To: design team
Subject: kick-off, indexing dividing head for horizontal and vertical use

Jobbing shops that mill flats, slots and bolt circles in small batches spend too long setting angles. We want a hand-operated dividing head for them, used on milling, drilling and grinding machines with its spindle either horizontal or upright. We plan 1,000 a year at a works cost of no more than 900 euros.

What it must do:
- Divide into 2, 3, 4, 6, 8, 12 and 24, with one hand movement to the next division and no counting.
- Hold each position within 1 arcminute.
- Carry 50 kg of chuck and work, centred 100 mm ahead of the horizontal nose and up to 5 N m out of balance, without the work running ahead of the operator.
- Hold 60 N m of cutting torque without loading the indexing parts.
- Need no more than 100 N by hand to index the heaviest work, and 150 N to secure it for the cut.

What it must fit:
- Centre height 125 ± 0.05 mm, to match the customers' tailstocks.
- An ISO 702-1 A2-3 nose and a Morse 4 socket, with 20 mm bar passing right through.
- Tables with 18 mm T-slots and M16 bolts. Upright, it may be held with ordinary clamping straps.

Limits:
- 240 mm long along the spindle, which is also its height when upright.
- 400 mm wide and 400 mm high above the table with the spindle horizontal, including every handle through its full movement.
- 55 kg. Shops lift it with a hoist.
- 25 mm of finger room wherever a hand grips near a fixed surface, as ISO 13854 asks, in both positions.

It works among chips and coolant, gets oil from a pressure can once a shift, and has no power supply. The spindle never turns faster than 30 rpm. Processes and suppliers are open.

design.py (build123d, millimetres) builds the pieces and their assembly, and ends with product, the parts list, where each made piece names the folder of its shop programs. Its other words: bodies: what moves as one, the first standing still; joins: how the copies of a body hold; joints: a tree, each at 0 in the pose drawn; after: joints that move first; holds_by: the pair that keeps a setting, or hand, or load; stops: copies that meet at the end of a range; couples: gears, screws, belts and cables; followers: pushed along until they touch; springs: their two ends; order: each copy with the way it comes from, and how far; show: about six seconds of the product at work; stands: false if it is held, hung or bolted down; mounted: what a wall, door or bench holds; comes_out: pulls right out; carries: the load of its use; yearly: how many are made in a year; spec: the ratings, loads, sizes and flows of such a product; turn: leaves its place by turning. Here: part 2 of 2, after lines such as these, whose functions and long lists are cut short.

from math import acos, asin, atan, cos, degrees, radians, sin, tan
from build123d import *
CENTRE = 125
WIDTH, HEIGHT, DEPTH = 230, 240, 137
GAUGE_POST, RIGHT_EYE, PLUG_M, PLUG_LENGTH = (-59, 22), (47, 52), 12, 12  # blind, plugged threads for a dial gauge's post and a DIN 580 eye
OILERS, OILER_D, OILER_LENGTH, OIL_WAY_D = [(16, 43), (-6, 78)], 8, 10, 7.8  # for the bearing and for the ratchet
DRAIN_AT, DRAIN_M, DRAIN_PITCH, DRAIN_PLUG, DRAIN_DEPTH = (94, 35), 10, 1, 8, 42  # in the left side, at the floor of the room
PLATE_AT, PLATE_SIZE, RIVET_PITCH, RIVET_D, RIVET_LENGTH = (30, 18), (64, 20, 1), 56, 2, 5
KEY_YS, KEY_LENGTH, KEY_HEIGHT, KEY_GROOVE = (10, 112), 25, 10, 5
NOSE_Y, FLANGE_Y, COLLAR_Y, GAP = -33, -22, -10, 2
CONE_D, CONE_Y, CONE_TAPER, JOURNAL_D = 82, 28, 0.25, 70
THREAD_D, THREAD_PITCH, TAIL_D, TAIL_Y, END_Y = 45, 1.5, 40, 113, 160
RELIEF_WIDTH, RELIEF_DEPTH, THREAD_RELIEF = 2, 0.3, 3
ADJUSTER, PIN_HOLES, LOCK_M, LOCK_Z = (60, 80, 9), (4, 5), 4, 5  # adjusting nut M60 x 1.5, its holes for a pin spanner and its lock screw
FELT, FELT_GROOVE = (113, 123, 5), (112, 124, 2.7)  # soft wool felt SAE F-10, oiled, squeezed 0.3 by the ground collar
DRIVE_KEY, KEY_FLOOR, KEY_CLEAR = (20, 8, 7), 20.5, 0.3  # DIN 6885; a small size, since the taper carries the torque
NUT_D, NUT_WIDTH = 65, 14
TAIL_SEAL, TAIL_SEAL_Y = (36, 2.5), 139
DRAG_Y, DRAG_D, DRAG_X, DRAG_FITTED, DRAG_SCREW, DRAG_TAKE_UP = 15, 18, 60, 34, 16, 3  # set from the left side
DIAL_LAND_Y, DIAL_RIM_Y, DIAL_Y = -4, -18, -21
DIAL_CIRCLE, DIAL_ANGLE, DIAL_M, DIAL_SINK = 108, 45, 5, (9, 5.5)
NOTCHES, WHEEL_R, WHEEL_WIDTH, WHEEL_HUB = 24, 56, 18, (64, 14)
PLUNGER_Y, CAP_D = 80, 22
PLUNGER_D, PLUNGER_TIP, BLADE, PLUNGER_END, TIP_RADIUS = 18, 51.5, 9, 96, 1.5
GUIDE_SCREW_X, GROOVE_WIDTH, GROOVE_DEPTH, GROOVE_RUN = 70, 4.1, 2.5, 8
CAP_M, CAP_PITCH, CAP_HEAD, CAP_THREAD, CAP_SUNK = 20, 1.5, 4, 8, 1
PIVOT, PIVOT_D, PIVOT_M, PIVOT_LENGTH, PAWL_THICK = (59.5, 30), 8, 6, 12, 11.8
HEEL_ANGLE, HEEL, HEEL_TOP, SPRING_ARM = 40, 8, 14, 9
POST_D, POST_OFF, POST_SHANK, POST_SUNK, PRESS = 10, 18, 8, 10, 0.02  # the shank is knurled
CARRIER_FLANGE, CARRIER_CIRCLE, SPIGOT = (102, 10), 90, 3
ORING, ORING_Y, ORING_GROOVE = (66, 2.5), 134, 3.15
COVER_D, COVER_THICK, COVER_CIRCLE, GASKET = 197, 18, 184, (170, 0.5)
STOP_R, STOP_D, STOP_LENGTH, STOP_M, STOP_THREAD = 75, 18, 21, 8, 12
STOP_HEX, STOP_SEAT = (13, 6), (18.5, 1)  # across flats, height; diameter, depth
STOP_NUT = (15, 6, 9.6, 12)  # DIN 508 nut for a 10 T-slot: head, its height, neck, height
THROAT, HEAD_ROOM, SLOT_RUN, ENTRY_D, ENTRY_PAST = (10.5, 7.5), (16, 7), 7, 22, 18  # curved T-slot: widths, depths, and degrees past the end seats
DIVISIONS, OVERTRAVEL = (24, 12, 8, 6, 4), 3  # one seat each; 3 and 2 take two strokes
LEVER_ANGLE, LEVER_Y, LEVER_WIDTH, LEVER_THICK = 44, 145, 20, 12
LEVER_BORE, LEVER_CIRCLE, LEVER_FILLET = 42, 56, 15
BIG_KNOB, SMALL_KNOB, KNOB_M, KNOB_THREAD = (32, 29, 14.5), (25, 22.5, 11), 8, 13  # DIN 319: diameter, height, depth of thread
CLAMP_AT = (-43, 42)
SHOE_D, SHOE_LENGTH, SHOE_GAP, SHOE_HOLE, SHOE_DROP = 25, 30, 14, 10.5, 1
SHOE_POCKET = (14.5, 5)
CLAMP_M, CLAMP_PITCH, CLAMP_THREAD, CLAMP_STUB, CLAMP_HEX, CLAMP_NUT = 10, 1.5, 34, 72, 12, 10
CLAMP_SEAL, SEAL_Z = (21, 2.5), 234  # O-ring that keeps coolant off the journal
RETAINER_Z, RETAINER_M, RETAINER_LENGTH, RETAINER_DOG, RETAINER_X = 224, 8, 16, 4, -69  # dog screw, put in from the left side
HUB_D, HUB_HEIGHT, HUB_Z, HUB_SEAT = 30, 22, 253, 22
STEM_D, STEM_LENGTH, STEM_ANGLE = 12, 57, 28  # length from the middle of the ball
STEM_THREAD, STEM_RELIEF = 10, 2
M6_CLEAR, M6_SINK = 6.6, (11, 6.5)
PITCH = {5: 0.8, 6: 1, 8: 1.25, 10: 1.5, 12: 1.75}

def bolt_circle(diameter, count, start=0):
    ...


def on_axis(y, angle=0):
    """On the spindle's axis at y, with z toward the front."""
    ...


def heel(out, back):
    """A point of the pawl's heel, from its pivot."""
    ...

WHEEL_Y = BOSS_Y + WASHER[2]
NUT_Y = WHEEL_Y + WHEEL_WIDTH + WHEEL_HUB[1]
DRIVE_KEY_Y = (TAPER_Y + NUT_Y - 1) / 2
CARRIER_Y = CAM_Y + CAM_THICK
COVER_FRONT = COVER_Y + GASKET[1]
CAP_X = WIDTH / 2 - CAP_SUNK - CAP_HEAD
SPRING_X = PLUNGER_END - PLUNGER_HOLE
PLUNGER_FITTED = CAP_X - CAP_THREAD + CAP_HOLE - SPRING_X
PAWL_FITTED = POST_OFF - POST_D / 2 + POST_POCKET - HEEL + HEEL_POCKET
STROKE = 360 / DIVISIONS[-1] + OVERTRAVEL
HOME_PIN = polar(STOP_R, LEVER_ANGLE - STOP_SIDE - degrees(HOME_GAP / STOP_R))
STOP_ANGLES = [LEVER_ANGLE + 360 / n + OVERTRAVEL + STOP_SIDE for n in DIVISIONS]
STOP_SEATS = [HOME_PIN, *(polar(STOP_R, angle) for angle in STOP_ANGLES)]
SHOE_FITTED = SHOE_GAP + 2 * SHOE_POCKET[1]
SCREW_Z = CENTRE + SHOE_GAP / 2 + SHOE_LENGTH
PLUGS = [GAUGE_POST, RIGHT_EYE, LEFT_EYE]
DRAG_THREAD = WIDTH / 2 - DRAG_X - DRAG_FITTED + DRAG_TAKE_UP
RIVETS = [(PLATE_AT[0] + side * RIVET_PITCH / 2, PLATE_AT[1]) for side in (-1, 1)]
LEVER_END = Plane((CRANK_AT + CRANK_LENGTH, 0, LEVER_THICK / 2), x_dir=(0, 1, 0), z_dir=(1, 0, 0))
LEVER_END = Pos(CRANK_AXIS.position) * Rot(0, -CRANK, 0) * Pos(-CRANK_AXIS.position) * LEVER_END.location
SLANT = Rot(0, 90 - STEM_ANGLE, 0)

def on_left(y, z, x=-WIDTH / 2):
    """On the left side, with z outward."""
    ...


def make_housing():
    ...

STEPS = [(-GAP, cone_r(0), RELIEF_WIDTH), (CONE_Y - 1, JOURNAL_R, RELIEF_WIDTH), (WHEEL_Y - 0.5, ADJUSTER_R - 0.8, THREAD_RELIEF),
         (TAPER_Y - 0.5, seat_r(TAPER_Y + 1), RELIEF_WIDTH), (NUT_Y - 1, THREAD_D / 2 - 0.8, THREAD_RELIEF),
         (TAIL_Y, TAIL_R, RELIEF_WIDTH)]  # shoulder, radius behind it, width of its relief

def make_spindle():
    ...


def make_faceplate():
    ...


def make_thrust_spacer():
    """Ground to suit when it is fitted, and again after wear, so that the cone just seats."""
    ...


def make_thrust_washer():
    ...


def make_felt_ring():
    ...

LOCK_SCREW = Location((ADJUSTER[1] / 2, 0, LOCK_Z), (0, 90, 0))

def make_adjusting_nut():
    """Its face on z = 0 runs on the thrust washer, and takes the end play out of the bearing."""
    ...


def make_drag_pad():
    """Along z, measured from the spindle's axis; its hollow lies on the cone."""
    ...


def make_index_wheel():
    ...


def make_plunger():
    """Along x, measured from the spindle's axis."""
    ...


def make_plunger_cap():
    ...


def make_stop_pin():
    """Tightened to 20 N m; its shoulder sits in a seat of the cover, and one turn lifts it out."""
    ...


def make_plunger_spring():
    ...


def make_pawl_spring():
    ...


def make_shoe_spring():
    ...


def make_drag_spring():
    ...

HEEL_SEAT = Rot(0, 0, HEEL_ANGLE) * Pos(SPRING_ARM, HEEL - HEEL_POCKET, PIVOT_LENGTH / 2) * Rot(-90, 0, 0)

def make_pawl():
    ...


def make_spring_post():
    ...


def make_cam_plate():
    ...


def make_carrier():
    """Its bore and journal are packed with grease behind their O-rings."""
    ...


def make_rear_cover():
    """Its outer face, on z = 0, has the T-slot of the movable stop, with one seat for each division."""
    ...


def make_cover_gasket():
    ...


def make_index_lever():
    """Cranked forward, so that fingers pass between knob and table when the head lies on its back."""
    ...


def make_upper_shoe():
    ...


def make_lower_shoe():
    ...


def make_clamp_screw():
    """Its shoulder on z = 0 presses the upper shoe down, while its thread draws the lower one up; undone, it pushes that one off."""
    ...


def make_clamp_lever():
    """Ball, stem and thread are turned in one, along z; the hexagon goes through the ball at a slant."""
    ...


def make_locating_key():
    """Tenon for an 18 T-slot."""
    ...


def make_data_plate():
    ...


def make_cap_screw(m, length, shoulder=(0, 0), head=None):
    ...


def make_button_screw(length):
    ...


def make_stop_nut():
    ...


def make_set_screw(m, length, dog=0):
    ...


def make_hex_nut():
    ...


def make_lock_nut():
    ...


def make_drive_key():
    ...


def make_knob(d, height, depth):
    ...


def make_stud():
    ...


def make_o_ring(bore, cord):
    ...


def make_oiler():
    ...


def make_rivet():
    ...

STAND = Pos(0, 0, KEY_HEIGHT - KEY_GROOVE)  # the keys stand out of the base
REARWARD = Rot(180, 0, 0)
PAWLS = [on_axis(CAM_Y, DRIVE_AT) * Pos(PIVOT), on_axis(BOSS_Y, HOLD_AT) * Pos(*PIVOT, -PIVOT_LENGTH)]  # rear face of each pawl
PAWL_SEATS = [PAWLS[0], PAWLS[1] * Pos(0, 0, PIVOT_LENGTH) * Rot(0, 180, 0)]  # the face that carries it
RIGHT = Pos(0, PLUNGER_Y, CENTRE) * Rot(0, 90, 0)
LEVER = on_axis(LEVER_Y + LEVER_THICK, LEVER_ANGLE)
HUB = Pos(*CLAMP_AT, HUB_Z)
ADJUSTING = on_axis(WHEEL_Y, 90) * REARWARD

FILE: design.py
COVER = on_axis(COVER_FRONT + COVER_THICK)
STOPS = [COVER * Pos(*p, STOP_SEAT[1]) * REARWARD for p in (STOP_SEATS[0], STOP_SEATS[-1])]
DRAG = Pos(0, DRAG_Y, CENTRE) * Rot(0, -90, 0)
SHOE_SEAT = Pos(*CLAMP_AT, CENTRE - SHOE_FITTED / 2)

if __name__ == "__main__":
    pawl, post, pawl_spring, stop_pin, key = make_pawl(), make_spring_post(), make_pawl_spring(), make_stop_pin(), make_locating_key()
    pivot = make_cap_screw(PIVOT_M, 11, (PIVOT_D, PIVOT_LENGTH), (13, 4))
    m5, m6, m6_short, button = make_cap_screw(DIAL_M, 12), make_cap_screw(6, 20), make_cap_screw(6, 16), make_button_screw(30)
    plug, oiler, rivet = make_set_screw(PLUG_M, PLUG_LENGTH), make_oiler(), make_rivet()
    posts = [PAWLS[0] * Pos(heel(SPRING_ARM, POST_OFF)) * Rot(0, 0, HEEL_ANGLE),
             PAWLS[1] * Pos(*heel(SPRING_ARM, POST_OFF), PIVOT_LENGTH) * Rot(0, 0, HEEL_ANGLE) * Rot(0, 180, 0)]
    keys = [Pos(0, y, KEY_GROOVE - KEY_HEIGHT) * REARWARD for y in KEY_YS]
    assembly = Compound(children=[
        Location() * make_housing(),  # Housing-1
        on_axis(0) * make_spindle(),  # Spindle-1
        on_axis(0) * make_faceplate(),  # Faceplate-1
        *[on_axis(DIAL_Y + DIAL_SINK[1]) * Pos(p) * m5 for p in bolt_circle(DIAL_CIRCLE, 3, DIAL_ANGLE)],  # Faceplate screw
        on_axis(GAP) * make_thrust_spacer(),  # Thrust spacer-1
        on_axis(FELT_GROOVE[2]) * make_felt_ring(),  # Felt ring-1
        on_axis(WHEEL_Y) * make_thrust_washer(),  # Thrust washer-1
        ADJUSTING * make_adjusting_nut(),  # Adjusting nut-1
        ADJUSTING * LOCK_SCREW * make_set_screw(LOCK_M, 10, 1.2),  # Lock screw-1
        Pos(0, DRIVE_KEY_Y, CENTRE + KEY_FLOOR) * Rot(0, 0, 90) * make_drive_key(),  # Wheel key-1
        on_axis(WHEEL_Y + WHEEL_WIDTH) * make_index_wheel(),  # Index wheel-1
        on_axis(NUT_Y) * REARWARD * make_lock_nut(),  # Wheel nut-1
        on_axis(TAIL_SEAL_Y) * make_o_ring(*TAIL_SEAL),  # Tail seal-1
        DRAG * make_drag_pad(),  # Drag pad-1
        DRAG * Pos(0, 0, DRAG_X) * make_drag_spring(),  # Drag spring-1
        DRAG * Pos(0, 0, DRAG_X + DRAG_FITTED + DRAG_SCREW) * make_set_screw(CAP_M, DRAG_SCREW),  # Drag screw-1
        on_axis(PLUNGER_Y) * make_plunger(),  # Plunger-1
        RIGHT * Pos(0, 0, SPRING_X) * make_plunger_spring(),  # Plunger spring-1
        RIGHT * Pos(0, 0, CAP_X) * make_plunger_cap(),  # Plunger cap-1
        on_axis(PLUNGER_Y + PLUNGER_D / 2 - GROOVE_DEPTH + 12.3) * Pos(GUIDE_SCREW_X, 0) * REARWARD * make_set_screw(6, 12, 3),  # Guide screw-1
        *[place * Pos(0, 0, (PIVOT_LENGTH - PAWL_THICK) / 2) * pawl for place in PAWLS],  # Pawl
        *[place * pivot for place in PAWL_SEATS],  # Pawl bolt
        *[place * post for place in posts],  # Spring post
        *[place * HEEL_SEAT * pawl_spring for place in PAWLS],  # Pawl spring
        on_axis(CARRIER_Y) * make_cam_plate(),  # Cam plate-1
        on_axis(0) * make_carrier(),  # Carrier-1
        *[on_axis(CARRIER_Y + CARRIER_FLANGE[1]) * Pos(p) * REARWARD * m6 for p in bolt_circle(CARRIER_CIRCLE, 4, 45)],  # Carrier screw
        on_axis(ORING_Y) * make_o_ring(*ORING),  # O-ring-1
        on_axis(COVER_FRONT) * make_cover_gasket(),  # Cover gasket-1
        COVER * make_rear_cover(),  # Rear cover-1
        *[COVER * Pos(p) * REARWARD * button for p in bolt_circle(COVER_CIRCLE, 4, 45)],  # Cover screw
        COVER * Rot(0, 0, STOP_ANGLES[-1]) * Pos(STOP_R, 0, THROAT[1]) * REARWARD * make_stop_nut(),  # Stop nut-1
        *[place * stop_pin for place in STOPS],  # Stop pin
        LEVER * make_index_lever(),  # Index lever-1
        *[LEVER * Pos(*p, M6_SINK[1]) * REARWARD * m6_short for p in bolt_circle(LEVER_CIRCLE, 4, 45)],  # Lever screw
        LEVER * LEVER_END * Pos(0, 0, KNOB_THREAD) * make_stud(),  # Knob stud-1
        LEVER * LEVER_END * make_knob(*BIG_KNOB),  # Index knob-1
        Pos(*CLAMP_AT, CENTRE - SHOE_GAP / 2) * REARWARD * make_lower_shoe(),  # Lower shoe-1
        SHOE_SEAT * make_shoe_spring(),  # Shoe spring-1
        Pos(*CLAMP_AT, CENTRE + SHOE_GAP / 2) * make_upper_shoe(),  # Upper shoe-1
        Pos(*CLAMP_AT, SCREW_Z) * make_clamp_screw(),  # Clamp screw-1
        Pos(*CLAMP_AT, SEAL_Z) * make_o_ring(*CLAMP_SEAL),  # Clamp seal-1
        on_left(CLAMP_AT[1], RETAINER_Z, RETAINER_X) * make_set_screw(RETAINER_M, RETAINER_LENGTH, RETAINER_DOG),  # Retaining screw-1
        HUB * SLANT * make_clamp_lever(),  # Clamp lever-1
        HUB * Pos(0, 0, HUB_HEIGHT / 2) * make_hex_nut(),  # Hub nut-1
        HUB * SLANT * Pos(0, 0, STEM_LENGTH) * make_knob(*SMALL_KNOB),  # Clamp knob-1
        *[place * key for place in keys],  # Locating key
        *[place * Pos(0, 0, -M6_SINK[1]) * m6_short for place in keys],  # Key screw
        *[Pos(*p, HEIGHT) * plug for p in PLUGS],  # Plug
        on_left(*DRAIN_AT) * make_set_screw(DRAIN_M, DRAIN_PLUG),  # Drain plug-1
        *[Pos(*p, HEIGHT) * oiler for p in OILERS],  # Oiler
        Pos(*PLATE_AT, HEIGHT) * make_data_plate(),  # Data plate-1
        *[Pos(*p, HEIGHT + PLATE_SIZE[2]) * rivet for p in RIVETS],  # Rivet
    ])
    assembly.locate(STAND)


def made(name, material, finish, *threads):
    return name, {"folder": name.lower().replace(" ", "_"), "material": material, "finish": finish, **({"threads": list(threads)} if threads else {})}


def thread(male, d, pitch, z0, z1, at=Pos()):
    return {"male": male, "d": d, "pitch": pitch, "from": list((at * Pos(0, 0, z0)).position), "to": list((at * Pos(0, 0, z1)).position)}


def copies(name, count):
    return [f"{name}-{k + 1}" for k in range(count)]


def point(place):
    return list((STAND * place).position)


def put(names, way, travel):
    return {"put": names if isinstance(names, list) else [names], "from": list(way), "travel": travel}


def spring_ends(place, length):
    return point(place), point(place * Pos(0, 0, length))


FRONT, REAR, TOP, BELOW, SIDE, LEFT = (0, -1, 0), (0, 1, 0), (0, 0, 1), (0, 0, -1), (1, 0, 0), (-1, 0, 0)
BLACK = "blackened steel"
ALONG_LEVER, ALONG_STEM = Plane(LEVER * LEVER_END).z_dir, Plane(SLANT).z_dir
DRIVE_SPRING, HOLD_SPRING = [spring_ends(place * HEEL_SEAT, PAWL_FITTED) for place in PAWLS]
LOCK_SPRING = spring_ends(RIGHT * Pos(0, 0, SPRING_X), PLUNGER_FITTED)
PARTING_SPRING, PAD_SPRING = spring_ends(SHOE_SEAT, SHOE_FITTED), spring_ends(DRAG * Pos(0, 0, DRAG_X), DRAG_FITTED)
STEP, FREE, OPEN = 360 / DIVISIONS[-1], 120, 360 * SHOE_DROP / CLAMP_PITCH

product = {
    "name": "Vertical/horizontal lever indexing head, 125 mm centre height",
    "yearly": 1000,
    "pieces": {
        **dict([
            made("Housing", "cast iron", "#a3ae98 paint", thread(False, CAP_M, CAP_PITCH, CAP_X, CAP_X - CAP_THREAD - 3, RIGHT),
                 thread(False, CAP_M, CAP_PITCH, 0, -DRAG_THREAD, on_left(DRAG_Y, CENTRE)), thread(False, DRAIN_M, DRAIN_PITCH, 0, -DRAIN_PLUG - 3, on_left(*DRAIN_AT))),
            made("Spindle", "steel C45", "dark steel", thread(True, ADJUSTER[0], THREAD_PITCH, -STEPS[2][0] - THREAD_RELIEF, -STEPS[3][0])),
            made("Faceplate", "cast iron", "cast iron"),
            made("Thrust spacer", "tool steel O1", "ground steel"),
            made("Thrust washer", "bronze CuSn12", "bronze"),
            made("Adjusting nut", "steel C45", BLACK, thread(False, ADJUSTER[0], THREAD_PITCH, 0, ADJUSTER[2])),
            made("Felt ring", "felt", "soft grey felt"),
            made("Drag pad", "bronze CuSn12", "bronze"),
            made("Drag spring", "spring steel", "steel"),
            made("Index wheel", "case-hardening steel 16MnCr5", "ground steel"),
            made("Plunger", "tool steel O1", "ground steel"),
            made("Plunger spring", "spring steel", "steel"),
            made("Plunger cap", "free-cutting steel 11SMnPb30", BLACK, thread(True, CAP_M, CAP_PITCH, -2.5, -CAP_THREAD)),
            made("Pawl", "steel C45", BLACK),
            made("Spring post", "free-cutting steel 11SMnPb30", "steel"),
            made("Pawl spring", "spring steel", "steel"),
            made("Cam plate", "steel C45", BLACK),
            made("Carrier", "cast iron", "cast iron"),
            made("Rear cover", "mild steel S235", BLACK, thread(False, STOP_M, PITCH[STOP_M], STOP_SEAT[1], COVER_THICK, Pos(HOME_PIN))),
            made("Cover gasket", "card", "brown card"),
            made("Stop pin", "alloy steel 42CrMo4", BLACK, thread(True, STOP_M, PITCH[STOP_M], -2.5, -STOP_THREAD)),
            made("Index lever", "mild steel S235", BLACK, thread(False, KNOB_M, PITCH[KNOB_M], 0, -KNOB_THREAD, LEVER_END)),
            made("Lower shoe", "bronze CuSn12", "bronze", thread(False, CLAMP_M, CLAMP_PITCH, SHOE_POCKET[1], SHOE_LENGTH)),
            made("Upper shoe", "bronze CuSn12", "bronze"),
            made("Shoe spring", "spring steel", "steel"),
            made("Clamp screw", "steel C45", BLACK, thread(True, CLAMP_M, CLAMP_PITCH, CLAMP_THREAD - CLAMP_STUB, -CLAMP_STUB)),
            made("Clamp lever", "steel C45", "chrome", thread(True, KNOB_M, PITCH[KNOB_M], STEM_LENGTH + STEM_RELIEF, STEM_LENGTH + STEM_THREAD)),
            made("Locating key", "steel C45", "ground steel"),
            made("Data plate", "aluminium 5052-H32", "aluminium"),
        ]),
        "Faceplate screw": {"bought": "ISO4762 M5x12", "finish": BLACK},
        "Carrier screw": {"bought": "ISO4762 M6x20", "finish": BLACK},
        "Cover screw": {"bought": "ISO7380 M6x30", "finish": BLACK},
        "Lever screw": {"bought": "ISO4762 M6x16", "finish": BLACK},
        "Key screw": {"bought": "ISO4762 M6x16", "finish": BLACK},
        "Stop nut": {"bought": "T-slot nut DIN 508, M8 for slot 10", "material": "steel C45", "finish": BLACK, "grams": 12,
                     "threads": [thread(False, STOP_M, PITCH[STOP_M], -STOP_NUT[1], STOP_NUT[3] - STOP_NUT[1])]},
        "Lock screw": {"bought": "brass-tipped set screw M4 x 10, ISO 4026", "material": "steel, 45H", "finish": BLACK, "grams": 0.7,
                       "threads": [thread(True, LOCK_M, 0.7, 0, -8.8)]},
        "Drag screw": {"bought": "set screw M20 x 1.5 x 16, ISO 4026, with locking patch", "material": "alloy steel 12.9", "finish": BLACK, "grams": 35,
                       "threads": [thread(True, CAP_M, CAP_PITCH, 0, -DRAG_SCREW)]},
        "Retaining screw": {"bought": "dog point set screw M8 x 16, ISO 4028, with locking patch", "material": "alloy steel 12.9", "finish": BLACK, "grams": 5,
                            "threads": [thread(True, RETAINER_M, PITCH[RETAINER_M], 0, RETAINER_DOG - RETAINER_LENGTH)]},
        "Drain plug": {"bought": "taper screw plug DIN906 M10x1, steel, hexagon socket 5", "material": "mild steel S235", "finish": BLACK, "grams": 3.9,
                       "threads": [{**thread(True, DRAIN_M, DRAIN_PITCH, 0, -DRAIN_PLUG), "taper": "1:16"}]},
        # The plugs seat on nothing: their patch holds them flush
        "Plug": {"bought": "set screw M12 x 12, ISO 4026, with locking patch", "material": "alloy steel 12.9", "finish": BLACK, "grams": 9,
                 "threads": [thread(True, PLUG_M, PITCH[PLUG_M], 0, -PLUG_LENGTH)]},
        "Hub nut": {"bought": "ISO4032 M10", "finish": BLACK},  # tightened to 15 N m
        "Knob stud": {"bought": "ROD M8x26"},
        "O-ring": {"bought": "ORING 66x2.5", "material": "rubber NBR"},
        "Tail seal": {"bought": "ORING 36x2.5", "material": "rubber NBR"},
        "Clamp seal": {"bought": "ORING 21x2.5", "material": "rubber NBR"},
        "Guide screw": {"bought": "dog point set screw M6 x 12, ISO 4028, with locking patch", "material": "alloy steel 12.9", "finish": BLACK, "grams": 2,
                        "threads": [thread(True, 6, 1, 0, -9)]},
        "Pawl bolt": {"bought": "shoulder screw 8 x 12, M6, ISO 7379, 12.9", "material": "alloy steel 12.9", "finish": BLACK, "grams": 11.9,
                      "threads": [thread(True, PIVOT_M, 1, -2.6, -11)]},
        "Wheel nut": {"bought": "precision lock nut M45 x 1.5, 65 x 14, radial screws", "material": "alloy steel 42CrMo4", "finish": BLACK, "grams": 179,
                      "threads": [thread(False, THREAD_D, THREAD_PITCH, 0, NUT_WIDTH)]},
        "Wheel key": {"bought": "parallel key DIN6885 A 8 x 7 x 20, steel C45", "material": "steel C45", "finish": "bright steel", "grams": 8},
        "Index knob": {"bought": "ball knob DIN 319 C32, M8, black", "material": "phenolic plastic", "finish": "polished black plastic", "grams": 22.5,
                       "threads": [thread(False, KNOB_M, PITCH[KNOB_M], 0, BIG_KNOB[2])]},
        "Clamp knob": {"bought": "ball knob 25 mm, M8, black", "material": "phenolic plastic", "finish": "polished black plastic", "grams": 10.2,
                       "threads": [thread(False, KNOB_M, PITCH[KNOB_M], 0, SMALL_KNOB[2])]},
        "Oiler": {"bought": "press-in ball oiler 8 x 10", "material": "steel", "finish": "zinc steel", "grams": 1},
        "Rivet": {"bought": "grooved pin 2 x 5, round head, steel, ISO 8746", "material": "steel", "finish": "zinc steel", "grams": 0.2},
    },
    "bodies": {
        "frame": ["Housing-1"],
        "spindle": ["Spindle-1", "Faceplate-1", *copies("Faceplate screw", 3), "Adjusting nut-1", "Lock screw-1", "Wheel key-1", "Index wheel-1", "Wheel nut-1", "Tail seal-1"],
        "carrier": ["Carrier-1", "Cam plate-1", *copies("Carrier screw", 4), "O-ring-1", "Pawl bolt-1", "Spring post-1", "Pawl spring-1",
                    "Index lever-1", *copies("Lever screw", 4), "Knob stud-1", "Index knob-1"],
        "plunger": ["Plunger-1"],
        "drive pawl": ["Pawl-1"],
        "holding pawl": ["Pawl-2"],
        "clamp": ["Clamp screw-1", "Clamp seal-1", "Clamp lever-1", "Hub nut-1", "Clamp knob-1"],
        "shoe": ["Lower shoe-1"],
        "stop": ["Stop nut-1"],
        "stop pin": ["Stop pin-2"],
    },
    # Oilers and grooved pins are sold oversize for their holes, and are drawn at the hole's size
    "joins": [["Spring post-1", "Cam plate-1", "press"], ["Spring post-2", "Housing-1", "press"],
              *[[name, "Housing-1", "press"] for name in copies("Oiler", 2) + copies("Rivet", 2)]],
    "joints": [
        # A third of a turn frees the spindle: the retained screw pushes the lower shoe off, and the spring lifts the upper one
        {"name": "clamp", "type": "hinge", "on": "frame", "moves": "clamp", "at": point(HUB), "axis": TOP, "range": [0, OPEN], "holds_by": ["Clamp screw-1", "Upper shoe-1"]},
        {"name": "shoe", "type": "slide", "on": "frame", "moves": "shoe", "at": point(SHOE_SEAT), "axis": BELOW, "range": [0, SHOE_DROP]},
        # The hand drives both strokes; this is the longest, with the movable pin in its last seat
        {"name": "index", "type": "hinge", "on": "frame", "moves": "carrier", "at": point(on_axis(LEVER_Y)), "axis": FRONT, "range": [0, STROKE], "holds_by": "hand"},
        # To change the division, a spanner from the top side undoes the pin by one turn and slides it on, also when the head lies on its back
        {"name": "division", "type": "hinge", "on": "frame", "moves": "stop", "at": point(COVER), "axis": FRONT, "range": [STOP_ANGLES[0] - STOP_ANGLES[-1], ENTRY_PAST],
         "after": {"stop pin": 360}, "holds_by": ["Stop pin-2", "Rear cover-1"]},
        {"name": "stop pin", "type": "screw", "on": "stop", "moves": "stop pin", "at": point(STOPS[1]), "axis": REAR, "pitch": PITCH[STOP_M],
         "range": [0, 360 * (STOP_THREAD // PITCH[STOP_M])], "comes_out": True},
        {"name": "spindle", "type": "hinge", "on": "frame", "moves": "spindle", "at": point(on_axis(CONE_Y)), "axis": REAR,
         "after": {"clamp": FREE, "index": STEP}, "holds_by": ["Plunger-1", "Index wheel-1"]},
        {"name": "plunger", "type": "slide", "on": "frame", "moves": "plunger", "at": point(RIGHT * Pos(0, 0, GUIDE_SCREW_X)), "axis": SIDE, "range": [0, 6]},
        {"name": "drive pawl", "type": "hinge", "on": "carrier", "moves": "drive pawl", "at": point(PAWLS[0]), "axis": FRONT, "range": [0, 8]},
        {"name": "holding pawl", "type": "hinge", "on": "frame", "moves": "holding pawl", "at": point(PAWLS[1]), "axis": FRONT, "range": [0, 8]},
    ],
    # With the drive pawl bearing on the locked wheel, the lever is set at its screws 0.2 mm off the fixed pin, which backs the pawl up under a hard blow
    "stops": [{"joint": "index", "at": 0, "between": ["Index lever-1", "Stop pin-1"]},
              {"joint": "index", "at": STROKE, "between": ["Index lever-1", "Stop pin-2"]},
              {"joint": "shoe", "at": 0, "between": ["Lower shoe-1", "Spindle-1"]},
              {"joint": "shoe", "at": SHOE_DROP, "between": ["Lower shoe-1", "Housing-1"]}],
    "couples": [{"follows": "shoe", "drive": "clamp", "ratio": CLAMP_PITCH / 360, "between": ["Lower shoe-1", "Clamp screw-1"]}],
    "followers": [{"joint": "plunger", "between": ["Plunger-1", "Cam plate-1", "Index wheel-1"], "toward": -1},
                  {"joint": "drive pawl", "between": ["Pawl-1", "Index wheel-1", "Spring post-1"], "toward": -1},
                  {"joint": "holding pawl", "between": ["Pawl-2", "Index wheel-1", "Spring post-2"], "toward": -1}],
    "springs": [{"copy": "Plunger spring-1", "from": ["plunger", LOCK_SPRING[0]], "to": ["frame", LOCK_SPRING[1]]},
                {"copy": "Pawl spring-1", "from": ["drive pawl", DRIVE_SPRING[0]], "to": ["carrier", DRIVE_SPRING[1]]},
                {"copy": "Pawl spring-2", "from": ["holding pawl", HOLD_SPRING[0]], "to": ["frame", HOLD_SPRING[1]]},
                {"copy": "Shoe spring-1", "from": ["shoe", PARTING_SPRING[0]], "to": ["frame", PARTING_SPRING[1]]},
                {"copy": "Drag spring-1", "from": ["frame", PAD_SPRING[0]], "to": ["frame", PAD_SPRING[1]]}],
    "order": [
        {"put": ["Housing-1"]},
        put(copies("Oiler", 2) + copies("Plug", 3), TOP, 20), put("Drain plug-1", LEFT, 15), put("Lower shoe-1", TOP, 160),
        # Each pawl spring is squeezed between its pockets while the pawl goes in
        put("Spring post-2", REAR, 120), put("Pawl spring-2", REAR, 120), put("Pawl-2", REAR, 120), put("Pawl bolt-2", REAR, 120),
        put(["Thrust spacer-1", "Felt ring-1"], FRONT, 20),
        {"group": "spindle", "steps": [{"put": ["Spindle-1"]}, put("Wheel key-1", TOP, 50), put("Tail seal-1", REAR, 30)]}, put("@spindle", FRONT, 220),
        put("Thrust washer-1", REAR, 120), put("Adjusting nut-1", REAR, 120), {"put": ["Lock screw-1"], "path": [[0, 0, 12], [0, 120, 0]]},
        put("Index wheel-1", REAR, 120), put("Wheel nut-1", REAR, 100),
        put("Drag pad-1", LEFT, 90), put("Drag spring-1", LEFT, 70), put("Drag screw-1", LEFT, 30),
        put("Plunger-1", SIDE, 70), put("Guide screw-1", REAR, 90), put("Plunger spring-1", SIDE, 40), put("Plunger cap-1", SIDE, 20),
        {"group": "carrier", "steps": [{"put": ["Cam plate-1"]}, put("Spring post-1", FRONT, 20), put("Pawl spring-1", FRONT, 20), put("Pawl-1", FRONT, 20),
                                       put("Pawl bolt-1", FRONT, 30), put("Carrier-1", REAR, 20), put(copies("Carrier screw", 4), REAR, 70), put("O-ring-1", REAR, 30)]},
        put("@carrier", REAR, 110),
        put("Cover gasket-1", REAR, 60), put("Rear cover-1", REAR, 60), put(copies("Cover screw", 4), REAR, 70),
        {**put("Stop nut-1", REAR, 50), "turn": {"at": point(COVER), "axis": FRONT, "angle": ENTRY_PAST}}, put(copies("Stop pin", 2), REAR, 50),
        put("Index lever-1", REAR, 50), put(copies("Lever screw", 4), REAR, 40), put("Knob stud-1", ALONG_LEVER, 20), put("Index knob-1", ALONG_LEVER, 20),
        put("Shoe spring-1", TOP, 140), put("Upper shoe-1", TOP, 120),
        {"group": "clamp screw", "steps": [{"put": ["Clamp screw-1"]}, put("Clamp seal-1", TOP, 50)]}, put("@clamp screw", TOP, 160), put("Retaining screw-1", LEFT, 70),
        put("Clamp lever-1", TOP, 40), put("Hub nut-1", TOP, 15), put("Clamp knob-1", ALONG_STEM, 20),
        put("Faceplate-1", FRONT, 60), put(copies("Faceplate screw", 3), FRONT, 40),
        put(copies("Locating key", 2), BELOW, 15), put(copies("Key screw", 2), BELOW, 30),
        put("Data plate-1", TOP, 10), put(copies("Rivet", 2), TOP, 10),
    ],
    "show": [{"move": {"clamp": FREE}, "seconds": 1}, {"move": {"index": STROKE}, "seconds": 1.5}, {"move": {"index": STEP}, "seconds": 0.3},
             {"move": {"index": 0, "spindle": STEP}, "seconds": 2}, {"move": {"clamp": 0}, "seconds": 1}],
    "stands": False,
    "mounted": ["Housing-1"],
    "carries": [{"on": ["Spindle-1"], "newtons": 500}],
    "spec": {
        "grams": 50000,
        "mates": [["Spindle-1", "MT4 socket"], ["Spindle-1", "A2-3 nose"], ["Locating key-1", "tenon for T-slot 18"]],
        "loads": [{"joint": "index", "newtons": 100}, {"joint": "clamp", "newtons": 150}],
    },
}
